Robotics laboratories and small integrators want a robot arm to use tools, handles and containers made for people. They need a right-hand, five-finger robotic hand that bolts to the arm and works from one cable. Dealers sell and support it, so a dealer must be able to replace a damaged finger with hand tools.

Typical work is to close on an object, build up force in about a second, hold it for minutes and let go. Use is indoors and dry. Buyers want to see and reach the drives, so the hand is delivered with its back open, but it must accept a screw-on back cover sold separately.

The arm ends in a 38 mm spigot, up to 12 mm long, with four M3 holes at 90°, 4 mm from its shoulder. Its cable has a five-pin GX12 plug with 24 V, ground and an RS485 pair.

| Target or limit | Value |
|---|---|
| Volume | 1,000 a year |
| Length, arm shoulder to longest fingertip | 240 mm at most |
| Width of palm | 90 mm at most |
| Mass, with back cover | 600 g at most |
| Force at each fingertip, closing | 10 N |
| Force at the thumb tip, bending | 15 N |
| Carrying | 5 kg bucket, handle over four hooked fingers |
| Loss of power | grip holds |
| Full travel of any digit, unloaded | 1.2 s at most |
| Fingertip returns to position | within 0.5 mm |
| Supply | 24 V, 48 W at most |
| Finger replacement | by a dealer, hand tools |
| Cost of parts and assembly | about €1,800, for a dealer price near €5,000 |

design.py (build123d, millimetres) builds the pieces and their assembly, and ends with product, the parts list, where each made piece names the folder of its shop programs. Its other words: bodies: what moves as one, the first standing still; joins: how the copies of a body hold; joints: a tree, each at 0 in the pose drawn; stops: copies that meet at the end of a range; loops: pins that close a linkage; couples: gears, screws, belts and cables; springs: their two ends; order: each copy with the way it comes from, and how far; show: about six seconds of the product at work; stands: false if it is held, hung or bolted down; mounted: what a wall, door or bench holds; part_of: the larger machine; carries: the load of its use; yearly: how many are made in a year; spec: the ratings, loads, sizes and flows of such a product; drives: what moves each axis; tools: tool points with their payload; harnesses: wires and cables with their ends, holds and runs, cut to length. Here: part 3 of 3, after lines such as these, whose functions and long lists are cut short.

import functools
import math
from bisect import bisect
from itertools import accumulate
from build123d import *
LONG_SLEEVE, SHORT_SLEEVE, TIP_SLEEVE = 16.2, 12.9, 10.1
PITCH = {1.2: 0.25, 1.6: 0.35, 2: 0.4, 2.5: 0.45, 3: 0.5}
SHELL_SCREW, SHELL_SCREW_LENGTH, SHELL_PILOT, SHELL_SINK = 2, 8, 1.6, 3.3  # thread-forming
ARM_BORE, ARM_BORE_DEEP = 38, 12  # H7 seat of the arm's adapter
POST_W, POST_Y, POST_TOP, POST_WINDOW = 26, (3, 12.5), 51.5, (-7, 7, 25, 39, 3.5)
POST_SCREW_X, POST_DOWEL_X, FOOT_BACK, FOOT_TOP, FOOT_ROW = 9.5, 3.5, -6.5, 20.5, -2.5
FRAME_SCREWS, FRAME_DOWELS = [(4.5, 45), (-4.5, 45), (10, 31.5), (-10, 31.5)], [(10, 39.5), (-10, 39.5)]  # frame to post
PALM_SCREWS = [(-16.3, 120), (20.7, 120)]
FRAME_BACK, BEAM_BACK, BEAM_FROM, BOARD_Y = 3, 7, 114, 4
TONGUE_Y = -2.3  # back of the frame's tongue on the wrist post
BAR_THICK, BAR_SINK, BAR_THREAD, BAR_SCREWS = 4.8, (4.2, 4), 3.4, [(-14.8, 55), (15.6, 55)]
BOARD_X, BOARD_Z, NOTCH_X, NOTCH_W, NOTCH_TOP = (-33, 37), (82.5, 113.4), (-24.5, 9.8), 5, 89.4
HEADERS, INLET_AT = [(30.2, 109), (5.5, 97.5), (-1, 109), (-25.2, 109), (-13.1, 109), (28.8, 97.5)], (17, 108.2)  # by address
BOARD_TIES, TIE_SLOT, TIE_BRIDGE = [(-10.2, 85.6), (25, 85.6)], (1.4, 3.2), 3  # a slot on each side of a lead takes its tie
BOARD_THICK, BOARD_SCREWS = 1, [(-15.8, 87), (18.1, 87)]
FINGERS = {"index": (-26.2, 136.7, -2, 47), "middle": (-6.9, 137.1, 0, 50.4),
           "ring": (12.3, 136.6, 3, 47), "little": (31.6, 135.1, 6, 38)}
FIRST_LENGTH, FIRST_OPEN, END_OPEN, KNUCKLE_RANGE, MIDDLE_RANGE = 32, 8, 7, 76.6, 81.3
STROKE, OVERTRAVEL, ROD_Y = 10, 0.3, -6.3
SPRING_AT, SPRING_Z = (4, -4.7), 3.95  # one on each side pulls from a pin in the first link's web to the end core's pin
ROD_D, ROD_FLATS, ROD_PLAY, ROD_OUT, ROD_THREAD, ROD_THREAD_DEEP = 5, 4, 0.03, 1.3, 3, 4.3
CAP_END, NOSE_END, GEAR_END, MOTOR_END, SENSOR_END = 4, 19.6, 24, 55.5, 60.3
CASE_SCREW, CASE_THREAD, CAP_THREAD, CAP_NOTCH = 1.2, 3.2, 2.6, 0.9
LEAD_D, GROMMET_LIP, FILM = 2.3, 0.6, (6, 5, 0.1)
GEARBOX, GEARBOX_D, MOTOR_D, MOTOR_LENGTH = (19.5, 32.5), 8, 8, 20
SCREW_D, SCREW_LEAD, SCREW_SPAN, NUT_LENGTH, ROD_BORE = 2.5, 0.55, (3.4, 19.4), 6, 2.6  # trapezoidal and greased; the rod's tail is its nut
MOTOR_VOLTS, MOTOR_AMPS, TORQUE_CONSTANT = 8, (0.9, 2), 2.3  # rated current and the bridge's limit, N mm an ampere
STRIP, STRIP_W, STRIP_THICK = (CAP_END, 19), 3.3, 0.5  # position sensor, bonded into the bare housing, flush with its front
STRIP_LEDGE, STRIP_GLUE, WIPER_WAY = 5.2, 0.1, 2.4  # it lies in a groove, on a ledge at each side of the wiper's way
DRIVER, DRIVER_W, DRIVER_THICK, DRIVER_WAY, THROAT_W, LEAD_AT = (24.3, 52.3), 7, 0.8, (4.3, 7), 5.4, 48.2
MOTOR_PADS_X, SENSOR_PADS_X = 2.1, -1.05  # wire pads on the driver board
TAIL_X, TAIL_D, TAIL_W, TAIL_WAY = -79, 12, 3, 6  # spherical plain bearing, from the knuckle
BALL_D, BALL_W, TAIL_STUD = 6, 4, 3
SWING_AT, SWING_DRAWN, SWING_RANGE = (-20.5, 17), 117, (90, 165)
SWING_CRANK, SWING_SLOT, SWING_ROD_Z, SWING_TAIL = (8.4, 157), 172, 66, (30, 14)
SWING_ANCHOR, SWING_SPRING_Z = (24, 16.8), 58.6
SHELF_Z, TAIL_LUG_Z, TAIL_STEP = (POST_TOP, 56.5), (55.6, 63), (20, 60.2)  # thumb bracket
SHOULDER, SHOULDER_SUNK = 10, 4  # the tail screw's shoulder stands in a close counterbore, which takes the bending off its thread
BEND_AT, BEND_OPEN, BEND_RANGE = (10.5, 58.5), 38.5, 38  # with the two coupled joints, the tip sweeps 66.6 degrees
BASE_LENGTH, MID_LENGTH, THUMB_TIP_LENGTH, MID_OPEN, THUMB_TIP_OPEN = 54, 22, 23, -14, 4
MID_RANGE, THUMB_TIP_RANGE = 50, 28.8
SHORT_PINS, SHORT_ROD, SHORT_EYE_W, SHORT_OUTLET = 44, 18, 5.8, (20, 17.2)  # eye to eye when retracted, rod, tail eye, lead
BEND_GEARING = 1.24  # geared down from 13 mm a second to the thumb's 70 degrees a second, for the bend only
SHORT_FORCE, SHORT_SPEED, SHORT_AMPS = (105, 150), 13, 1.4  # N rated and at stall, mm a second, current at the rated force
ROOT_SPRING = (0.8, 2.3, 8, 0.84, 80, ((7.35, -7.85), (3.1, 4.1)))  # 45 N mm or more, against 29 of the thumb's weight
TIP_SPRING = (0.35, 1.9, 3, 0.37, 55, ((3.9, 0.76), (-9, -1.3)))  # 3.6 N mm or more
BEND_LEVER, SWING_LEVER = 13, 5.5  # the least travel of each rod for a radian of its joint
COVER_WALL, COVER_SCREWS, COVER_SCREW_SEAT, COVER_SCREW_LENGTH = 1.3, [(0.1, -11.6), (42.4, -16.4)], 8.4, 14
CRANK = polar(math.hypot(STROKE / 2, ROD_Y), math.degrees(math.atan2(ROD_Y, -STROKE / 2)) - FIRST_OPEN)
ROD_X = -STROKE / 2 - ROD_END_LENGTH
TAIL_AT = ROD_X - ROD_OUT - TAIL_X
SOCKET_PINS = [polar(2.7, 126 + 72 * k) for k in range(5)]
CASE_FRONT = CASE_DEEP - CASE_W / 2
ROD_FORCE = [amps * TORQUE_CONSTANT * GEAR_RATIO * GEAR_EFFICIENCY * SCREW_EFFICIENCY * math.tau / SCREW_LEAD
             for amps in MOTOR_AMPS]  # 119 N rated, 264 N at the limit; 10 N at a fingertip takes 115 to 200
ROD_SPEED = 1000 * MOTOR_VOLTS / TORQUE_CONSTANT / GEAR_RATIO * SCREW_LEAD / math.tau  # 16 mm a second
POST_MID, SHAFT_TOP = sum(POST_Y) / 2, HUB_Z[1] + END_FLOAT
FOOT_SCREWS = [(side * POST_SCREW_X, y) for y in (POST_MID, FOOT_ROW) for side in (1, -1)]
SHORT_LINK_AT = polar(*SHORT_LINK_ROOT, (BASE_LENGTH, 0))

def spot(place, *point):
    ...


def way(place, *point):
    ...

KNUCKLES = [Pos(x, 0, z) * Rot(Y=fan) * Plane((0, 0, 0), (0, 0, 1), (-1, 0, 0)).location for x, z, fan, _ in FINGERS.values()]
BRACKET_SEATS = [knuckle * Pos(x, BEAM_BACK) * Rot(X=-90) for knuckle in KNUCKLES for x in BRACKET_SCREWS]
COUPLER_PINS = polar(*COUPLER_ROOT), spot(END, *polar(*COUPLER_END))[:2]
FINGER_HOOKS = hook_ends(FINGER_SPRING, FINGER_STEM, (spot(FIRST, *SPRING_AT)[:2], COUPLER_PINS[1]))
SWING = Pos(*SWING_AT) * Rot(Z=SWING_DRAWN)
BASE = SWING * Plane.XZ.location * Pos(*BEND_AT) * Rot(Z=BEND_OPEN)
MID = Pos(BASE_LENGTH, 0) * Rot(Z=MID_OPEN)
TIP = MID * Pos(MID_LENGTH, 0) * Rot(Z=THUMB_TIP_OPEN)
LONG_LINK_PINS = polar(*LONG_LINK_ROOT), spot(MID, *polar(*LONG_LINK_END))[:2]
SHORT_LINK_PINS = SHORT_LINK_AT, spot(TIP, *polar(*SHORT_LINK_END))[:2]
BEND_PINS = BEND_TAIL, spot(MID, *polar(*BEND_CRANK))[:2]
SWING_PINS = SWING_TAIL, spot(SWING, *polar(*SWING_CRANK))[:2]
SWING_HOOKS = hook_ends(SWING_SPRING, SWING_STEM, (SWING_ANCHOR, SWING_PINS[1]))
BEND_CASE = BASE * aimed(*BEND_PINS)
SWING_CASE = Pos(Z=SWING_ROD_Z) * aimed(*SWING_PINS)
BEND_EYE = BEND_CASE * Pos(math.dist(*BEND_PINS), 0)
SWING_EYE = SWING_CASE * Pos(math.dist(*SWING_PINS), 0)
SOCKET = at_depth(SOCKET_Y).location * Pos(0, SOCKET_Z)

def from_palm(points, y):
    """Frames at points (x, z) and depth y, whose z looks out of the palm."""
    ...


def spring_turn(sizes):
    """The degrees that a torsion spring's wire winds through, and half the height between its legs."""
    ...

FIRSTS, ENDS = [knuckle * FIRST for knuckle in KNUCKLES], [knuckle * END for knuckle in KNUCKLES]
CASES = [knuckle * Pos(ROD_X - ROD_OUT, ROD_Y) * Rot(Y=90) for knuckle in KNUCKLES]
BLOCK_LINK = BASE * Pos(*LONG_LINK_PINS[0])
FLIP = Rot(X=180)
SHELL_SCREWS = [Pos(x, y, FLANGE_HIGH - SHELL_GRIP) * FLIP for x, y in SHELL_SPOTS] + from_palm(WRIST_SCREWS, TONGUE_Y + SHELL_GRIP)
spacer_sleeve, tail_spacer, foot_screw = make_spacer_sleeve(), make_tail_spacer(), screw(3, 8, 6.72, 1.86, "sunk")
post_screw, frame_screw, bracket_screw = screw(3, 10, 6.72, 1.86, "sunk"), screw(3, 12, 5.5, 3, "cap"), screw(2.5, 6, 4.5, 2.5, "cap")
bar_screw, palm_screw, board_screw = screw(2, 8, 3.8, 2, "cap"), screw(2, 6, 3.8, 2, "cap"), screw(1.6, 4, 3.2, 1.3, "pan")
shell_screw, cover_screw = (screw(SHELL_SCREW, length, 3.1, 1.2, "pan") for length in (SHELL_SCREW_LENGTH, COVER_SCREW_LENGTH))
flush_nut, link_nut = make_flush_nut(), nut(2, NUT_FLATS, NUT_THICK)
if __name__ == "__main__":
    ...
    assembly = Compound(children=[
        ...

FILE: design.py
        BLOCK_LINK * Pos(Z=SHORT_SLEEVE / 2) * link_nut,  # Link nut-1
        *[Pos(x, y, ARM_BORE_DEEP) * FLIP * foot_screw for x, y in FOOT_SCREWS],  # Foot screw
        *[Pos(side * POST_SCREW_X, POST_MID, SHELF_Z[1]) * post_screw for side in (1, -1)],  # Post screw
        *[place * FLIP * frame_screw for place in from_palm(FRAME_SCREWS, TONGUE_Y)],  # Frame screw
        *[place * bracket_screw for place in BRACKET_SEATS],  # Bracket screw
        *[place * bar_screw for place in from_palm(BAR_SCREWS, FRAME_BACK - BAR_SINK[1])],  # Bar screw
        *[place * palm_screw for place in from_palm(PALM_SCREWS, BEAM_BACK + 1.5)],  # Palm screw
        *[place * board_screw for place in from_palm(BOARD_SCREWS, BOARD_Y + BOARD_THICK)],  # Board screw
        *[place * shell_screw for place in SHELL_SCREWS],  # Shell screw
    ])


# Wiring

LEAD_LENGTHS = (37, 37, 26, 39)


def straight_wires(first, second, kind, nets):
    return [[net, f"{first}.{pin}", f"{second}.{pin}", f"{kind} {colour}", amps] for pin, (net, colour, amps) in enumerate(nets, 1)]


def lead_wires(first, address, amps):
    """An actuator's four-core lead, 2.3 across; amps is its rated current, and cores and plug bear its 2 A peak without end."""
    cores = [("GND", "AWG26 silicone black", amps), (f"+8V>+8V_{address}", "AWG26 silicone red", amps),
             ("CMD", "AWG30 silicone yellow", 0.01), ("REPLY", "AWG30 silicone blue", 0.01)]
    return [[net, f"{first}.{pin}", f"plug.{pin}", kind, load] for pin, (net, kind, load) in enumerate(cores, 1)]


def header(address):
    """A Pico-Lock 1.5 plug, which latches; a contact on AWG26 is rated 2.5 A."""
    return {"board": "Main board-1", "ref": f"J{address}", "after": "Shell screw-6", "amps": 2.5,
            "keyed": "one bus: each actuator answers to its own address on any header"}


def board_tie(x, z):
    """A tie through two slots of the main board."""
    return {"tie": "Main board-1", "at": (x, BOARD_Y + BOARD_THICK + 1.6, z), "along": (0, 0, 1), "after": "Shell screw-6"}


def actuator_wires(n, name):
    """The leads of the motor and of both sensors inside a finger's actuator, and its lead to the main board."""
    case, driver, address = CASES[n - 1], f"Driver board-{n}", len(FINGERS) + 1 - n

    def inner(unit, after, at, out, pads, pads_out, length, kind, nets, *points):
        return {"name": f"{name} {unit} wires".capitalize(), "after": after,
                "ends": {"unit": {"on": f"{unit}-{n}", "by": "lead", "at": spot(case, *at), "out": way(case, 0, 0, out),
                                  "row": way(case, 1, 0, 0), "pitch": 0.9},
                         "pads": {"board": driver, "ref": pads, "out": way(case, 0, 0, pads_out)}},
                "runs": [["unit", length, *(spot(case, *point) for point in points), "pads"]], "wires": straight_wires("unit", "pads", kind, nets)}

    motor_end, x, (plug_x, plug_z) = GEARBOX[1] + MOTOR_LENGTH, spot(case, 0, 0, -LEAD_AT)[0], HEADERS[address - 1]
    return [
        inner("Coreless motor", f"@{name} driver", (MOTOR_PADS_X - 0.3, 0, -motor_end), -1, "J2", -1, 9.6, "AWG28 PTFE",
              [("M2", "black", MOTOR_AMPS[0]), ("M1", "red", MOTOR_AMPS[0])], (MOTOR_PADS_X - 0.3, 3, -motor_end - 2)),
        inner("Position strip", f"@{name} driver", (0, STRIP_LEDGE - 0.1, -STRIP[1]), -1, "J4", 1, 5.7, "AWG36 PTFE",
              [("+3V3", "red", 0.01), ("POS", "white", 0.01), ("GND", "black", 0.01)]),
        inner("Force sensor", f"Force sensor-{n}", (SENSOR_PADS_X, DRIVER_WAY[0] + DRIVER_THICK, -MOTOR_END), 1, "J3", -1, 3.6, "AWG36 PTFE",
              [("+3V3", "red", 0.01), ("SP", "green", 0.01), ("SN", "white", 0.01), ("GND", "black", 0.01)]),
        {"name": f"{name} lead".capitalize(), "after": f"Case screw-{4 * n}",  # soldered through the open hatch, with the grommet on the lead
         "ends": {"pads": {"board": driver, "ref": "J1", "out": way(case, 0, 1, 0)}, "plug": header(address)},
         "holds": {"outlet": {"by": f"Lead grommet-{n}", "at": spot(case, 0, CASE_FRONT + GROMMET_LIP / 2, -LEAD_AT), "along": way(case, 0, 1, 0),
                              "after": f"Lead grommet-{n}"}},
         "runs": [["pads", 2, "outlet"],
                  ["outlet", LEAD_LENGTHS[n - 1], (x, 5 if n % 2 else 8, BOARD_Z[0]), ((x + plug_x) / 2, 8.5, plug_z - 12), "plug"]],
         "wires": lead_wires("pads", address, MOTOR_AMPS[0])}]


def socket_loom():
    """GX12 pins: 1 ground, 2 supply, 3 and 4 RS485 A and B; 5 is free. The plug is a Pico-Lock 2.0, good for 4 A on AWG24."""
    cups = {str(pin): spot(SOCKET, x, y, -10) for pin, (x, y) in enumerate(SOCKET_PINS[:4], 1)}
    return {"name": "Socket loom", "after": "Socket nut-1",
            "ends": {"cups": {"on": "Socket pins-1", "by": "solder", "at": spot(SOCKET, 0, 0, -10), "out": (0, 1, 0), "pins": cups},
                     "plug": {"board": "Main board-1", "ref": "J7", "after": "Shell screw-6", "amps": 4}},
            "holds": {"post": {"tie": "Wrist post-1", "at": (POST_W / 2 + 1.7, 6, 36), "along": (0, 0, 1), "after": "Shell screw-6"},
                      "board": board_tie(*BOARD_TIES[1])},
            "runs": [{"via": ["cups", 31, (4, -2.5, 24), (14, 1, 25), "post"], "cover": "twisted"},
                     {"via": ["post", 49.6, (20, 5.4, 54), (21, 5.4, 72), "board"], "cover": "sleeve"}, ["board", 18, (INLET_AT[0], 9, 94), "plug"]],
            "wires": [["GND", "cups.1", "plug.2", "AWG24 silicone black", 2], ["+24V", "cups.2", "plug.1", "AWG24 silicone red", 2],
                      ["A", "cups.3", "plug.3", "AWG28 silicone yellow", 0.05], ["B", "cups.4", "plug.4", "AWG28 silicone green", 0.05]]}


def thumb_outlet(copy, case):
    """A thumb actuator comes with its lead, which a moulded grip holds at the case."""
    return {"on": copy, "by": "lead", "at": spot(case, *SHORT_OUTLET), "out": way(case, -1, 0, 0), "row": way(case, 0, 0, 1), "pitch": 1.1}


def swing_lead():
    return {"name": "Swing lead", "after": "Shell screw-6",
            "ends": {"unit": thumb_outlet("Swing actuator-1", SWING_CASE * Rot(X=90)), "plug": header(6)},
            "runs": [["unit", 28, (22, 12, 84), "plug"]],
            "wires": lead_wires("unit", 6, SHORT_AMPS)}


def bend_lead():
    """Along the actuator under the thumb's covers, over the swing axis, and in a bow inside the palm."""
    return {"name": "Bend lead", "after": "Shell screw-6",
            "ends": {"unit": {**thumb_outlet("Bend actuator-1", BEND_CASE), "after": "Link nut-1"}, "plug": header(5)},
            "holds": {"palm": board_tie(*BOARD_TIES[0])},
            "runs": [{"via": ["unit", 54, (*SWING_AT, 73.2), (-13, 10, 72), "palm"], "cover": "braid"},
                     ["palm", 20, (-13, 8.5, 94), "plug"]],
            "wires": lead_wires("unit", 5, SHORT_AMPS)}


def made(material, finish, *names):
    return {name: {"folder": name.lower().replace(" ", "_"), "material": material, "finish": finish} for name in names}


def thread(d, start, end, male=False, pitch=None):
    return {"male": male, "d": d, "pitch": pitch or PITCH[d], "from": [0, 0, start], "to": [0, 0, end]}


def bought(name, material, finish, grams, *threads):
    return {"bought": name, "material": material, "finish": finish, "grams": grams, "threads": list(threads)}


def copies(name, *numbers):
    return [f"{name}-{number}" for number in numbers]


def hinge(name, on, moves, place, **more):
    return {"name": name, "type": "hinge", "on": on, "moves": moves, "at": spot(place), "axis": way(place, 0, 0, 1), **more}


def slide(name, on, moves, place, out=0):
    return {"name": name, "type": "slide", "on": on, "moves": moves, "at": spot(place), "axis": way(place, 1, 0, 0),
            "range": [-out - OVERTRAVEL, STROKE - out + OVERTRAVEL]}


def loop(first, second, place):
    return {"between": [first, second], "at": spot(place), "axis": way(place, 0, 0, 1)}


def locked(first, second):
    return [first, second, "glue"]  # a dry locking patch on the thread, which a tool undoes


def hooked(copy, bodies, place, hooks, z):
    """A spring that pulls between two bodies."""
    return {"copy": copy, **{end: [name, spot(place, *hook, z)] for end, name, hook in zip(("from", "to"), bodies, hooks)}}


def wound(copy, bodies, place, sizes):
    """A torsion spring, with a leg on each of two bodies."""
    half = spring_turn(sizes)[1]
    return {"copy": copy, **{end: [name, spot(place, *tip, z)] for end, name, tip, z in zip(("from", "to"), bodies, sizes[-1], (half, -half))}}


def rating(forces, lever, speed, degrees):
    """Torques of a joint where its rod's lever is least, and its mean speed when a stroke turns it through so many degrees."""
    rated, peak = (round(force * lever / 1000, 2) for force in forces)
    return {"rated": rated, "peak": peak, "speed": round(speed * degrees / STROKE)}


def put(names, direction=None, travel=0, place=Location()):
    step = {"put": [names] if isinstance(names, str) else names}
    return {**step, "from": way(place, *direction), "travel": travel} if direction else step


def finger(n, name):
    """Bodies, joints, joins and order of assembly of finger n and its actuator."""
    knuckle, first, end, case = KNUCKLES[n - 1], FIRSTS[n - 1], ENDS[n - 1], CASES[n - 1]
    shell, tip = END_SHELLS[n - 1], FINGERTIPS[n - 1]
    middle_pin, (end_pin, anchor), springs = f"Joint pin-{n + 4}", copies("Spring pin", n, n + 4), copies("Finger spring", n, n + 4)
    rod_eye, coupler_eyes = f"Eye bush-{n + 10}", copies("Eye bush", n, n + 4)
    knuckle_ears, middle_ears = copies("Ear bush", 2 * n - 1, 2 * n), copies("Ear bush", 2 * n + 7, 2 * n + 8)
    near_collars, far_collars = copies("Pivot collar", 2 * n - 1, 2 * n + 7), copies("Pivot collar", 2 * n, 2 * n + 8)
    case_screws, nose_screws = (copies(kind, *range(4 * n - 3, 4 * n + 1)) for kind in ("Case screw", "Nose screw"))

    def own(*names):
        return [f"{piece}-{n}" for piece in names]

    return {
        "bodies": {
            f"{name} first segment": [*own("First link", "First shell", "Finger pad", "Joint pin", "Crank pin"), middle_pin,
                                      anchor, *springs, *near_collars, *far_collars],
            f"{name} end segment": [*own("End core"), shell, tip, end_pin, *middle_ears],
            f"{name} coupler": [*own("Coupling link"), *coupler_eyes],
            f"{name} actuator": [*own("Gear housing", "Front cap", "Gearbox ring", "Motor housing", "Driver board", "Coreless motor", "Planetary gearbox",
                                      "Position strip", "Force sensor", "Insulating film", "Lead grommet", "Tail ball", "Tail screw"),
                                 *case_screws, *nose_screws],
            f"{name} rod": [*own("Push rod", "Rod end", "Position wiper"), rod_eye],
            f"{name} screw": own("Lead screw")},
        "joints": [
            hinge(f"{name} knuckle", "palm", f"{name} first segment", first, range=[0, KNUCKLE_RANGE]),
            hinge(f"{name} middle joint", f"{name} first segment", f"{name} end segment", end, range=[0, MIDDLE_RANGE]),
            hinge(f"{name} coupler pivot", "palm", f"{name} coupler", knuckle * Pos(*COUPLER_PINS[0])),
            hinge(f"{name} tail", "palm", f"{name} actuator", knuckle * Pos(TAIL_X, ROD_Y)),  # a ball, which the rod's eye keeps to one plane
            slide(f"{name} stroke", f"{name} actuator", f"{name} rod", knuckle * Pos(ROD_X - 5, ROD_Y)),
            hinge(f"{name} lead screw", f"{name} actuator", f"{name} screw", case * Pos(Z=-GEARBOX[0]))],
        "loops": [loop(f"{name} coupler", f"{name} end segment", knuckle * Pos(*COUPLER_PINS[1])),
                  loop(f"{name} rod", f"{name} first segment", first * Pos(*CRANK))],
        "couples": [{"follows": f"{name} lead screw", "drive": f"{name} stroke", "ratio": -360 / SCREW_LEAD, "between": own("Lead screw", "Push rod")}],
        "stops": [{"joint": f"{name} stroke", "at": -OVERTRAVEL, "between": own("Push rod", "Planetary gearbox")},
                  {"joint": f"{name} stroke", "at": STROKE + OVERTRAVEL, "between": own("Push rod", "Front cap")}],
        "springs": [hooked(spring, (f"{name} first segment", f"{name} end segment"), knuckle, FINGER_HOOKS, z)
                    for spring, z in zip(springs, (SPRING_Z, -SPRING_Z))],
        "drives": [{"joint": f"{name} knuckle", "by": own("Planetary gearbox", "Lead screw"), **rating(ROD_FORCE, -ROD_Y, ROD_SPEED, KNUCKLE_RANGE)}],
        "joins": [[*own("Joint pin", "First link"), "press"], [middle_pin, *own("First link"), "press"], [*own("Crank pin", "First link"), "press"],
                  [*own("Link pin", "Knuckle bracket"), "press"], [end_pin, *own("End core"), "press"], [anchor, *own("First link"), "press"],
                  *[[bush, *own(seat), "press"] for seat, bushes in
                    (("Knuckle bracket", knuckle_ears), ("End core", middle_ears), ("Coupling link", coupler_eyes), ("Rod end", [rod_eye])) for bush in bushes],
                  *[[collar, *own("First shell"), "glue"] for collar in near_collars + far_collars],
                  [*own("Finger pad", "First shell"), "glue"], [shell, *own("End core"), "glue"], [tip, shell, "glue"],
                  [*own("Position strip", "Gear housing"), "glue"], [*own("Position wiper", "Push rod"), "glue"],
                  [*own("Driver board", "Gearbox ring"), "glue"], [*own("Lead grommet", "Motor housing"), "glue"],
                  [*own("Insulating film", "Driver board"), "glue"],
                  locked(*own("Rod end", "Push rod")),  # backed off until its eye lines up, which the overtravel takes up
                  locked(*own("Tail screw", "Force sensor"))],
        "harnesses": actuator_wires(n, name),
        "order": [
            {"group": f"{name} driver", "steps": [put(own("Driver board")), put(own("Insulating film"), BACK, 3, case)]},
            {"group": f"{name} rod", "steps": [put(own("Push rod")), put(own("Position wiper"), FRONT, 3, case)]},
            {"group": f"{name} rod end", "steps": [put(own("Rod end")), put(rod_eye, UP, 6, knuckle)]},
            {"group": f"{name} actuator", "steps": [
                put(own("Gear housing")), put(own("Position strip"), DOWN, 22, case),  # cured and inspected from both open ends
                put(own("Coreless motor", "Planetary gearbox", "Lead screw"), DOWN, 25, case),
                put(f"@{name} driver", FRONT, 6, case), put(own("Gearbox ring"), DOWN, 32, case),  # the wires are soldered before the ring goes on
                put(own("Motor housing"), DOWN, 25, case), put(own("Force sensor"), DOWN, 5, case), put(case_screws, DOWN, 48, case),
                put(own("Lead grommet"), FRONT, 4, case),
                put(f"@{name} rod", UP, 20, case), put(own("Front cap"), UP, 8, case), put(nose_screws, UP, 8, case),
                put(own("Tail ball", "Tail ring"), DOWN, 6, case), put(own("Tail screw"), DOWN, 6, case),
                put(f"@{name} rod end", UP, 5, case)]},
            {"group": f"{name} sleeve", "steps": [put(own("First shell")), put(own("Finger pad"), ALONG, 40, first)]},
            {"group": f"{name} core", "steps": [put(own("End core")), put(middle_ears[0], UP, 4, end), put(middle_ears[1], DOWN, 4, end)]},
            {"group": f"{name} coupler", "steps": [put(own("Coupling link")), put(coupler_eyes, UP, 4, knuckle)]},
            {"group": f"{name} finger", "steps": [
                put(own("Knuckle bracket")), put(knuckle_ears[0], UP, 8, knuckle), put(knuckle_ears[1], DOWN, 8, knuckle),
                put(f"@{name} coupler", FRONT, 12, knuckle), put(own("Link pin"), UP, 14, knuckle),
                put(f"@{name} core", ALONG, 14, end), put(own("First link"), BACK, 15, first), put([end_pin, anchor], DOWN, 12, end),
                put(f"@{name} actuator", BACK, 20, knuckle), put(own("Crank pin"), UP, 15, first),
                put(springs[0], UP, 8, first), put(springs[1], DOWN, 8, first),
                {"put": [f"@{name} sleeve"], "path": [way(first, 17, 0, 0), way(first, 2, 1.2, 0), way(first, 40, 0, 0)]},
                put([*own("Joint pin"), middle_pin], UP, 18, first),  # each pushes out a short slave pin that has kept its joint in line
                put(near_collars, UP, 4, first), put(far_collars, DOWN, 4, first), put(shell, ALONG, 18, end), put(tip, ALONG, 42, end)]}]}


UP, DOWN, FRONT, BACK, ALONG, BEHIND = (0, 0, 1), (0, 0, -1), (0, 1, 0), (0, -1, 0), (1, 0, 0), (-1, 0, 0)
END_SHELLS = ["End shell-1", "Long end shell-1", "End shell-2", "Short end shell-1"]
FINGERTIPS = ["Fingertip-1", "Long fingertip-1", "Fingertip-2", "Short fingertip-1"]
CHEEKS = ["Thumb front cheek-1", "Thumb back cheek-1"]
DIGITS = [finger(n, name) for n, name in enumerate(FINGERS, 1)]
GEARMOTOR = ("coreless motor 8 x 20, 8 V 0.9 A, 2.6 ohm, with 8 mm planetary gearbox 19:1; "
             "lugged flange, thrust bearing and Tr 2.5 x 0.55 lead screw to order")
TAIL_BEARING = "spherical plain bearing 3 x 12 x 3"
BEND_ACTUATOR = "linear servo actuator LASF10 with force sensor and lead, 8 V 2 A, geared to order for 10.5 mm/s and 130 N, stroke 10, cross tail eye"
SWING_ACTUATOR = "linear servo actuator LASF10 with force sensor and lead, 8 V 2 A, 105 N, stroke 10, upright tail eye"
GX12 = "GX12 panel socket with outer flange, 5 pins, 125 V, 3 A"


def of_fingers(key):
    return [entry for digit in DIGITS for entry in digit[key]]


product = {
    "name": "Dexterous robot hand, right",
    "yearly": 1000,
    "pieces": {
        **made("aluminium 6061-T6", "aluminium", "Wrist flange", "Wrist post", "Palm frame", "Front cap", "Gear housing", "Gearbox ring", "Motor housing"),
        **made("aluminium 6061-T6", "#1e1e20 anodised", "Tail bar"),
        **made("aluminium 7075-T6", "aluminium", "Knuckle bracket", "First link", "End core"),
        **made("aluminium 7075-T6", "#1e1e20 anodised", "Thumb bracket", "Swing block", "Thumb middle core", "Thumb tip core"),
        **made("stainless steel 304", "stainless steel", "Coupling link", "Thumb plate", "Long thumb link", "Short thumb link"),
        **made("stainless steel 303", "stainless steel", "Rod end", "Swing cap", "Flush nut", "Spacer sleeve", "Tail spacer"),
        **made("stainless steel 420", "steel", "Joint pin", "Crank pin", "Link pin", "Plate pin", "Spring pin", "Swing pin", "Anchor pin",
               "Tail pin", "Swing shaft"),
        **made("spring steel", "blackened steel", "Finger spring", "Swing spring", "Root spring", "Tip spring"),
        **made("nickel silver", "nickel", "Push rod"),
        **made("phosphor bronze", "bronze", "Long sleeve", "Short sleeve", "Tip sleeve", "Ear bush", "Eye bush"),
        **made("PC-ABS", "white plastic", "Palm shell", "Wrist shell", "First shell", "End shell", "Long end shell", "Short end shell",
               "Thumb front cheek", "Thumb back cheek", "Pivot collar"),
        **made("PC-ABS", "#242426 plastic", "Thumb front cover", "Thumb back cover"),
        **made("rubber NBR", "black rubber", "Palm pad", "Finger pad", "Fingertip", "Long fingertip", "Short fingertip", "Thumb pad", "Thumb tip",
               "Lead grommet"),
        **made("FR4", "black plastic", "Main board"),
        **made("FR4", "blue plastic", "Driver board"),
        "Coreless motor": bought(GEARMOTOR, "steel", "nickel", 4.7),
        "Planetary gearbox": bought(GEARMOTOR, "steel", "steel", 4.2),
        "Lead screw": bought(GEARMOTOR, "steel", "steel", 1, thread(SCREW_D, -SCREW_SPAN[0], -SCREW_SPAN[1], male=True, pitch=SCREW_LEAD)),
        "Position strip": bought("conductive plastic position sensor strip 10 kilohm, 11 mm travel", "FR4", "green plastic", 0.1),
        "Position wiper": bought("potentiometer wiper, sprung 0.3, on its carrier", "PA6", "black plastic", 0.03),
        "Insulating film": bought("polyimide insulating tape 5 wide, 0.1 thick", "polyimide", "#c8801e plastic", 0.01),
        "Force sensor": bought("strain gauge force sensor 500 N, safe to 750 N, with tail stud", "stainless steel", "stainless steel", 4.6,
                               thread(2, -TAIL_AT - BALL_W / 2, -TAIL_AT + 3)),
        "Tail ball": bought(TAIL_BEARING, "steel", "steel", 0.7),
        "Tail ring": bought(TAIL_BEARING, "steel", "stainless steel", 1.9),
        "Bend actuator": bought(BEND_ACTUATOR, "aluminium", "#1e1e20 anodised", 29.5),
        "Bend rod": bought(BEND_ACTUATOR, "stainless steel", "stainless steel", 2.5, thread(ROD_THREAD, 0, -ROD_THREAD_DEEP)),
        "Swing actuator": bought(SWING_ACTUATOR, "aluminium", "#1e1e20 anodised", 29.5),
        "Swing rod": bought(SWING_ACTUATOR, "stainless steel", "stainless steel", 2.5, thread(ROD_THREAD, 0, -ROD_THREAD_DEEP)),
        "Swing bush": bought("sintered bronze bush 6 x 8 x 4", "sintered bronze SINT-A50, oil-soaked", "bronze", 0.6),
        "Socket": bought(GX12, "zinc alloy, nickel plated", "nickel", 5.2, thread(12, 0, -6, male=True, pitch=1)),
        "Socket insert": bought(GX12, "phenolic", "black plastic", 0.6),
        "Socket pins": bought(GX12, "brass, silver plated", "nickel", 0.4),
        "Socket nut": bought("panel nut M12 x 1, 14 across flats", "brass, nickel plated", "nickel", 1, thread(12, 0, 2, pitch=1)),
        "Post screw": {"bought": "ISO10642 M3x10"},
        "Foot screw": {"bought": "ISO10642 M3x8"},
        "Frame screw": {"bought": "ISO4762 M3x12"},
        "Bracket screw": {"bought": "ISO4762 M2.5x6"},
        "Bar screw": {"bought": "ISO4762 M2x8"},
        "Palm screw": {"bought": "ISO4762 M2x6"},
        "Board screw": {"bought": "ISO7045 M1.6x4"},
        "Cap screw": {"bought": "ISO10642 M2x5"},
        "Tail screw": {"bought": "ISO7045 M2x4"},
        "Link nut": {"bought": "ISO4032 M2"},
        "Case screw": bought("micro pan head screw M1.2 x 39, length to order", "steel", "blackened steel", 0.35, thread(CASE_SCREW, -33, -39, male=True)),
        "Nose screw": bought("micro pan head screw M1.2 x 5", "steel", "blackened steel", 0.06, thread(CASE_SCREW, 0, -5, male=True)),
        "Long pivot screw": bought("ultra low head screw M2 x 19, length to order", "stainless steel", "stainless steel", 0.5, thread(2, 0, -19, male=True)),
        "Short pivot screw": bought("ultra low head screw M2 x 13, length to order", "stainless steel", "stainless steel", 0.4, thread(2, 0, -13, male=True)),
        "Link screw": bought("ultra low head screw M2 x 15", "stainless steel", "stainless steel", 0.4, thread(2, 0, -15, male=True)),
        "Shoulder screw": bought("shoulder screw 3 x 10, M2, class 12.9", "alloy steel", "blackened steel", 0.9,
                                 thread(2, -SHOULDER, -SHOULDER - 3.8, male=True)),
        "Cover screw": bought("thread-forming screw for plastics 2 x 14", "steel", "zinc steel", 0.37,
                              thread(SHELL_SCREW, 0, -COVER_SCREW_LENGTH, male=True, pitch=-0.8)),
        "Shell screw": bought("thread-forming screw for plastics 2 x 8", "steel", "zinc steel", 0.25,
                              thread(SHELL_SCREW, 0, -SHELL_SCREW_LENGTH, male=True, pitch=-0.8))},
    "bodies": {
        "palm": ["Wrist flange-1"],
        **{name: members for digit in DIGITS for name, members in digit["bodies"].items()},
        "thumb block": ["Swing block-1", *copies("Swing bush", 1, 2), "Swing pin-1", "Root spring-1",
                        "Short sleeve-1", "Link screw-1", "Link nut-1"],  # this sleeve floats between the block and the links
        "thumb base": [*copies("Thumb plate", 1, 2), "Thumb front cover-1", "Thumb back cover-1", "Plate pin-1", "Long sleeve-1",
                       "Spacer sleeve-1", "Tail pin-1", *copies("Tail spacer", 1, 2),
                       *copies("Long pivot screw", 1, 2), *copies("Flush nut", 1, 2), *copies("Cover screw", 1, 2)],
        "thumb middle segment": ["Thumb middle core-1", *CHEEKS, "Thumb pad-1", "Crank pin-5", *copies("Long sleeve", 2, 3), "Tip sleeve-1",
                                 *copies("Long pivot screw", 3, 4), "Short pivot screw-1", *copies("Flush nut", 3, 4, 5)],
        "thumb end segment": ["Thumb tip core-1", "Thumb tip-1", "Link pin-5", "Tip spring-1"],
        "thumb front coupler": ["Long thumb link-1"],
        "thumb back coupler": ["Long thumb link-2"],
        "thumb end coupler": ["Short thumb link-1", *copies("Eye bush", 9, 10)],
        "bend actuator": ["Bend actuator-1"],
        "bend rod": ["Bend rod-1", "Rod end-5", "Eye bush-15"],
        "swing actuator": ["Swing actuator-1"],
        "swing rod": ["Swing rod-1", "Rod end-6", "Eye bush-16"]},

    "joins": [
        *of_fingers("joins"),
        *[[pin, "Wrist flange-1", "press"] for pin in copies("Link pin", 6, 7)],
        *[[pin, "Thumb bracket-1", "press"] for pin in (*copies("Link pin", 8, 9), "Swing shaft-1", "Anchor pin-1")],
        *[[pin, "Palm frame-1", "press"] for pin in copies("Link pin", 10, 11)],
        *[[bush, "Short thumb link-1", "press"] for bush in copies("Eye bush", 9, 10)],
        ["Eye bush-15", "Rod end-5", "press"], ["Eye bush-16", "Rod end-6", "press"],
        *[[pivot, plate, "press"] for pivot in ("Spacer sleeve-1", "Tail pin-1", "Plate pin-1") for plate in copies("Thumb plate", 1, 2)],
        *[[pivot, "Thumb middle core-1", "press"] for pivot in (*copies("Long sleeve", 2, 3), "Tip sleeve-1", "Crank pin-5")],
        *[[pivot, "Swing block-1", "press"] for pivot in (*copies("Swing bush", 1, 2), "Swing pin-1")],
        *[locked(f"Flush nut-{n}", bolt) for n, bolt in enumerate([*copies("Long pivot screw", 1, 2, 3, 4), "Short pivot screw-1"], 1)],
        locked("Link nut-1", "Link screw-1"), locked("Cap screw-1", "Swing shaft-1"), locked("Shoulder screw-1", "Thumb bracket-1"),
        locked("Rod end-5", "Bend rod-1"), locked("Rod end-6", "Swing rod-1"),
        ["Socket pins-1", "Socket insert-1", "press"], ["Socket insert-1", "Socket-1", "press"],
        ["Link pin-5", "Thumb tip core-1", "press"], ["Thumb tip-1", "Thumb tip core-1", "glue"],
        *[["Thumb pad-1", cheek, "snap"] for cheek in CHEEKS],  # a band, stretched over the ears into its recess
        ["Palm pad-1", "Palm shell-1", "glue"]],  # an adhesive film, which peels off the palm screws and the key ways
    "joints": [
        *of_fingers("joints"),
        hinge("thumb swing", "palm", "thumb block", SWING * Pos(Z=SWING_ROD_Z), range=[angle - SWING_DRAWN for angle in SWING_RANGE]),
        hinge("thumb bend", "thumb block", "thumb base", BASE, range=[0, BEND_RANGE]),
        hinge("thumb middle joint", "thumb base", "thumb middle segment", BASE * MID, range=[0, MID_RANGE]),
        hinge("thumb end joint", "thumb middle segment", "thumb end segment", BASE * TIP, range=[0, THUMB_TIP_RANGE]),
        hinge("thumb front coupler pivot", "thumb block", "thumb front coupler", BLOCK_LINK),
        hinge("thumb back coupler pivot", "thumb block", "thumb back coupler", BLOCK_LINK),
        hinge("thumb end coupler pivot", "thumb base", "thumb end coupler", BASE * Pos(*SHORT_LINK_AT)),
        hinge("bend tail", "thumb base", "bend actuator", BEND_CASE),
        slide("bend stroke", "bend actuator", "bend rod", BEND_CASE * Pos(30, 0), math.dist(*BEND_PINS) - SHORT_PINS),
        hinge("swing tail", "palm", "swing actuator", SWING_CASE),
        slide("swing stroke", "swing actuator", "swing rod", SWING_CASE * Pos(30, 0), math.dist(*SWING_PINS) - SHORT_PINS)],
    "loops": [
        *of_fingers("loops"),
        loop("thumb front coupler", "thumb middle segment", BASE * Pos(*LONG_LINK_PINS[1])),
        loop("thumb back coupler", "thumb middle segment", BASE * Pos(*LONG_LINK_PINS[1])),
        loop("thumb end coupler", "thumb end segment", BASE * Pos(*SHORT_LINK_PINS[1])),
        loop("bend rod", "thumb middle segment", BEND_EYE),
        loop("swing rod", "thumb block", SWING_EYE)],
    "couples": of_fingers("couples"),
    "stops": of_fingers("stops"),
    "springs": [
        *of_fingers("springs"),
        hooked("Swing spring-1", ("palm", "thumb block"), Location(), SWING_HOOKS, SWING_SPRING_Z),
        wound("Root spring-1", ("thumb base", "thumb block"), BASE, ROOT_SPRING),
        wound("Tip spring-1", ("thumb end segment", "thumb end coupler"), BASE * TIP, TIP_SPRING)],
    "drives": [
        *of_fingers("drives"),
        {"joint": "thumb bend", "by": ["Bend actuator-1", "Bend rod-1"],
         **rating([force * BEND_GEARING for force in SHORT_FORCE], BEND_LEVER, SHORT_SPEED / BEND_GEARING, BEND_RANGE)},
        {"joint": "thumb swing", "by": ["Swing actuator-1", "Swing rod-1"],
         **rating(SHORT_FORCE, SWING_LEVER, SHORT_SPEED, SWING_RANGE[1] - SWING_RANGE[0])}],
    "tools": [*[{"on": tip, "at": spot(end, length - 8, 4), "payload_kg": 1} for tip, end, (*_, length) in zip(FINGERTIPS, ENDS, FINGERS.values())],
              {"on": "Thumb tip-1", "at": spot(BASE * TIP, THUMB_TIP_LENGTH - 8, 4), "payload_kg": 1.5}],
    # Rails: 24 V from the socket (3 A) through a plug (4 A), a 3 A fuse and a shunt; the controller reads the shunt and slows the
    # drives so that together they take 2 A at most. Three converters give 8 V, 4 A each, to two actuators of 2 A peak: the index and
    # the thumb's bend, the middle and the ring finger, the little finger and the thumb's swing. Each header has a 2.5 A fuse. The
    # controller's 3.3 V is fed by the first two, each driver's by its own 8 V. Each actuator's own driver feeds its motor (0.9 A
    # rated, limited to 2 A, cut when the force is reached), reads its position and force sensors, and hangs on the serial bus by its
    # lead. A finger that presses 10 N has 1.5 A in its motor at most, at 63% duty: 0.95 A of the rail; the thumb at 15 N takes 1.9 A.
    # There is no brake and no stop input: the arm's stop cuts the 24 V, and the screws hold the grip.
    "harnesses": [*of_fingers("harnesses"), socket_loom(), swing_lead(), bend_lead()],
    "order": [
        put("Wrist flange-1"), put(copies("Link pin", 6, 7), UP, 8), put("Wrist post-1", UP, 8), put(copies("Foot screw", 1, 2, 3, 4), DOWN, 25),
        {"group": "thumb root", "steps": [
            put("Thumb bracket-1"), put([*copies("Link pin", 8, 9), "Anchor pin-1"], DOWN, 10), put("Swing shaft-1", UP, 14)]},
        put("@thumb root", UP, 8), put(copies("Post screw", 1, 2), UP, 25),
        {"group": "swing block", "steps": [put("Swing block-1"), put("Swing bush-1", DOWN, 8), put("Swing bush-2", UP, 8)]},
        {"group": "swing rod end", "steps": [put("Rod end-6"), put("Eye bush-16", UP, 6)]},
        {"group": "swing drive", "steps": [
            put(["Swing actuator-1", "Swing rod-1"]), put("@swing rod end", ALONG, 6, SWING_CASE), put("@swing block", FRONT, 15),
            put("Swing pin-1", UP, 14)]},
        put("@swing drive", UP, 18), put("Shoulder screw-1", UP, 16), put("Swing cap-1", UP, 5), put("Cap screw-1", UP, 8),
        put("Swing spring-1", BACK, 16),
        *of_fingers("order"),
        {"group": "fingers", "steps": [
            put("Palm frame-1"), put(copies("Link pin", 10, 11), FRONT, 8), *[put(f"@{name} finger", BACK, 40) for name in FINGERS],
            put(copies("Bracket screw", *range(1, 9)), FRONT, 12), put("Tail bar-1", BACK, 12), put(copies("Bar screw", 1, 2), FRONT, 25),
            put("Main board-1", FRONT, 20), put(copies("Board screw", 1, 2), FRONT, 10)]},
        put("@fingers", BACK, 30), put(copies("Frame screw", 1, 2, 3, 4), BACK, 20),
        {"group": "wrist", "steps": [
            put("Wrist shell-1"), put(["Socket-1", "Socket insert-1", "Socket pins-1"], BACK, 20), put("Socket nut-1", FRONT, 20)]},
        put("@wrist", BACK, 30), put(copies("Shell screw", 3, 4), DOWN, 22), put(copies("Shell screw", 5, 6), FRONT, 25),
        {"group": "bend rod end", "steps": [put("Rod end-5"), put("Eye bush-15", UP, 6, BASE)]},
        {"group": "bend drive", "steps": [put(["Bend actuator-1", "Bend rod-1"]), put("@bend rod end", ALONG, 6, BEND_CASE)]},
        {"group": "thumb end coupler", "steps": [put("Short thumb link-1"), put(copies("Eye bush", 9, 10), UP, 4, BASE)]},
        {"group": "thumb end", "steps": [
            put("Thumb tip core-1"), put("Tip spring-1", BEHIND, 10, BASE * TIP), put("@thumb end coupler", BACK, 12, BASE * TIP),
            put("Link pin-5", UP, 8, BASE)]},
        {"group": "thumb", "steps": [
            put("Thumb middle core-1"), put("@thumb end", FRONT, 20, BASE * MID), put("Tip sleeve-1", UP, 16, BASE),
            put("@bend drive", BEHIND, 12, BEND_CASE), put("Crank pin-5", UP, 14, BASE),
            put("Long thumb link-1", UP, 5, BASE), put("Long thumb link-2", DOWN, 5, BASE), put(copies("Long sleeve", 2, 3), UP, 20, BASE),
            put(["Tail pin-1", "Spacer sleeve-1", "Plate pin-1"], UP, 20, BASE), put("Tail spacer-1", UP, 8, BASE), put("Tail spacer-2", DOWN, 8, BASE),
            put("Thumb plate-2", DOWN, 5, BASE), put("Thumb plate-1", UP, 5, BASE),
            put(CHEEKS[0], UP, 12, BASE), put(CHEEKS[1], DOWN, 12, BASE), put([*copies("Long pivot screw", 3, 4), "Short pivot screw-1"], DOWN, 24, BASE),
            put(copies("Flush nut", 3, 4, 5), UP, 5, BASE), put("Thumb pad-1", ALONG, 34, BASE * MID), put("Thumb tip-1", ALONG, 18, BASE * TIP)]},
        # The thumb's lead is passed through the palm shell's window and plugged in before the shell goes on
        put("Palm shell-1", FRONT, 35), put(copies("Palm screw", 1, 2), FRONT, 15), put(copies("Shell screw", 1, 2), DOWN, 22), put("Palm pad-1", FRONT, 22),
        put("Root spring-1", ALONG, 12, SWING), put("@thumb", (0.8, -0.6, 0), 25, BASE),  # along the spring's leg, which a hook holds wound up
        put(["Long sleeve-1", "Short sleeve-1"], UP, 20, BASE), put("Link screw-1", DOWN, 18, BASE), put("Link nut-1", UP, 5, BASE),
        put("Thumb front cover-1", UP, 14, BASE), put("Thumb back cover-1", DOWN, 14, BASE),
        put(copies("Long pivot screw", 1, 2), DOWN, 22, BASE), put(copies("Flush nut", 1, 2), UP, 5, BASE), put(copies("Cover screw", 1, 2), DOWN, 14, BASE)],
    "show": [
        {"move": {"thumb swing": SWING_RANGE[1] - SWING_DRAWN}, "seconds": 0.7},
        {"move": {f"{name} knuckle": KNUCKLE_RANGE for name in FINGERS}, "seconds": 1.1},
        {"move": {"index knuckle": 0, "middle knuckle": 0}, "seconds": 0.8},
        {"move": {"ring knuckle": 0, "little knuckle": 0, "thumb swing": -20}, "seconds": 0.9},
        {"move": {"index knuckle": 45, "middle knuckle": 28, "ring knuckle": 18, "little knuckle": 10, "thumb bend": 16}, "seconds": 1},
        {"move": {**{f"{name} knuckle": 0 for name in FINGERS}, "thumb bend": 24}, "seconds": 0.9},
        {"move": {"thumb swing": 0, "thumb bend": 0}, "seconds": 0.8}],
    "carries": [{"on": copies("Finger pad", 1, 2, 3, 4), "newtons": 50, "way": BACK}],  # a 5 kg bucket on four fingers
    "part_of": "robot arm",
    "stands": False,
    "mounted": ["Wrist flange-1"],
    "spec": {"size": [None, None, 217.8], "grams": 540, "volts": 24, "watts": 48,  # the mass is with the back cover
             "loads": [{"on": "Long fingertip-1", "newtons": 10, "way": way(ENDS[1], *BACK)},
                       {"on": "Thumb tip-1", "newtons": 15, "way": way(BASE * TIP, *BACK)}]},
}
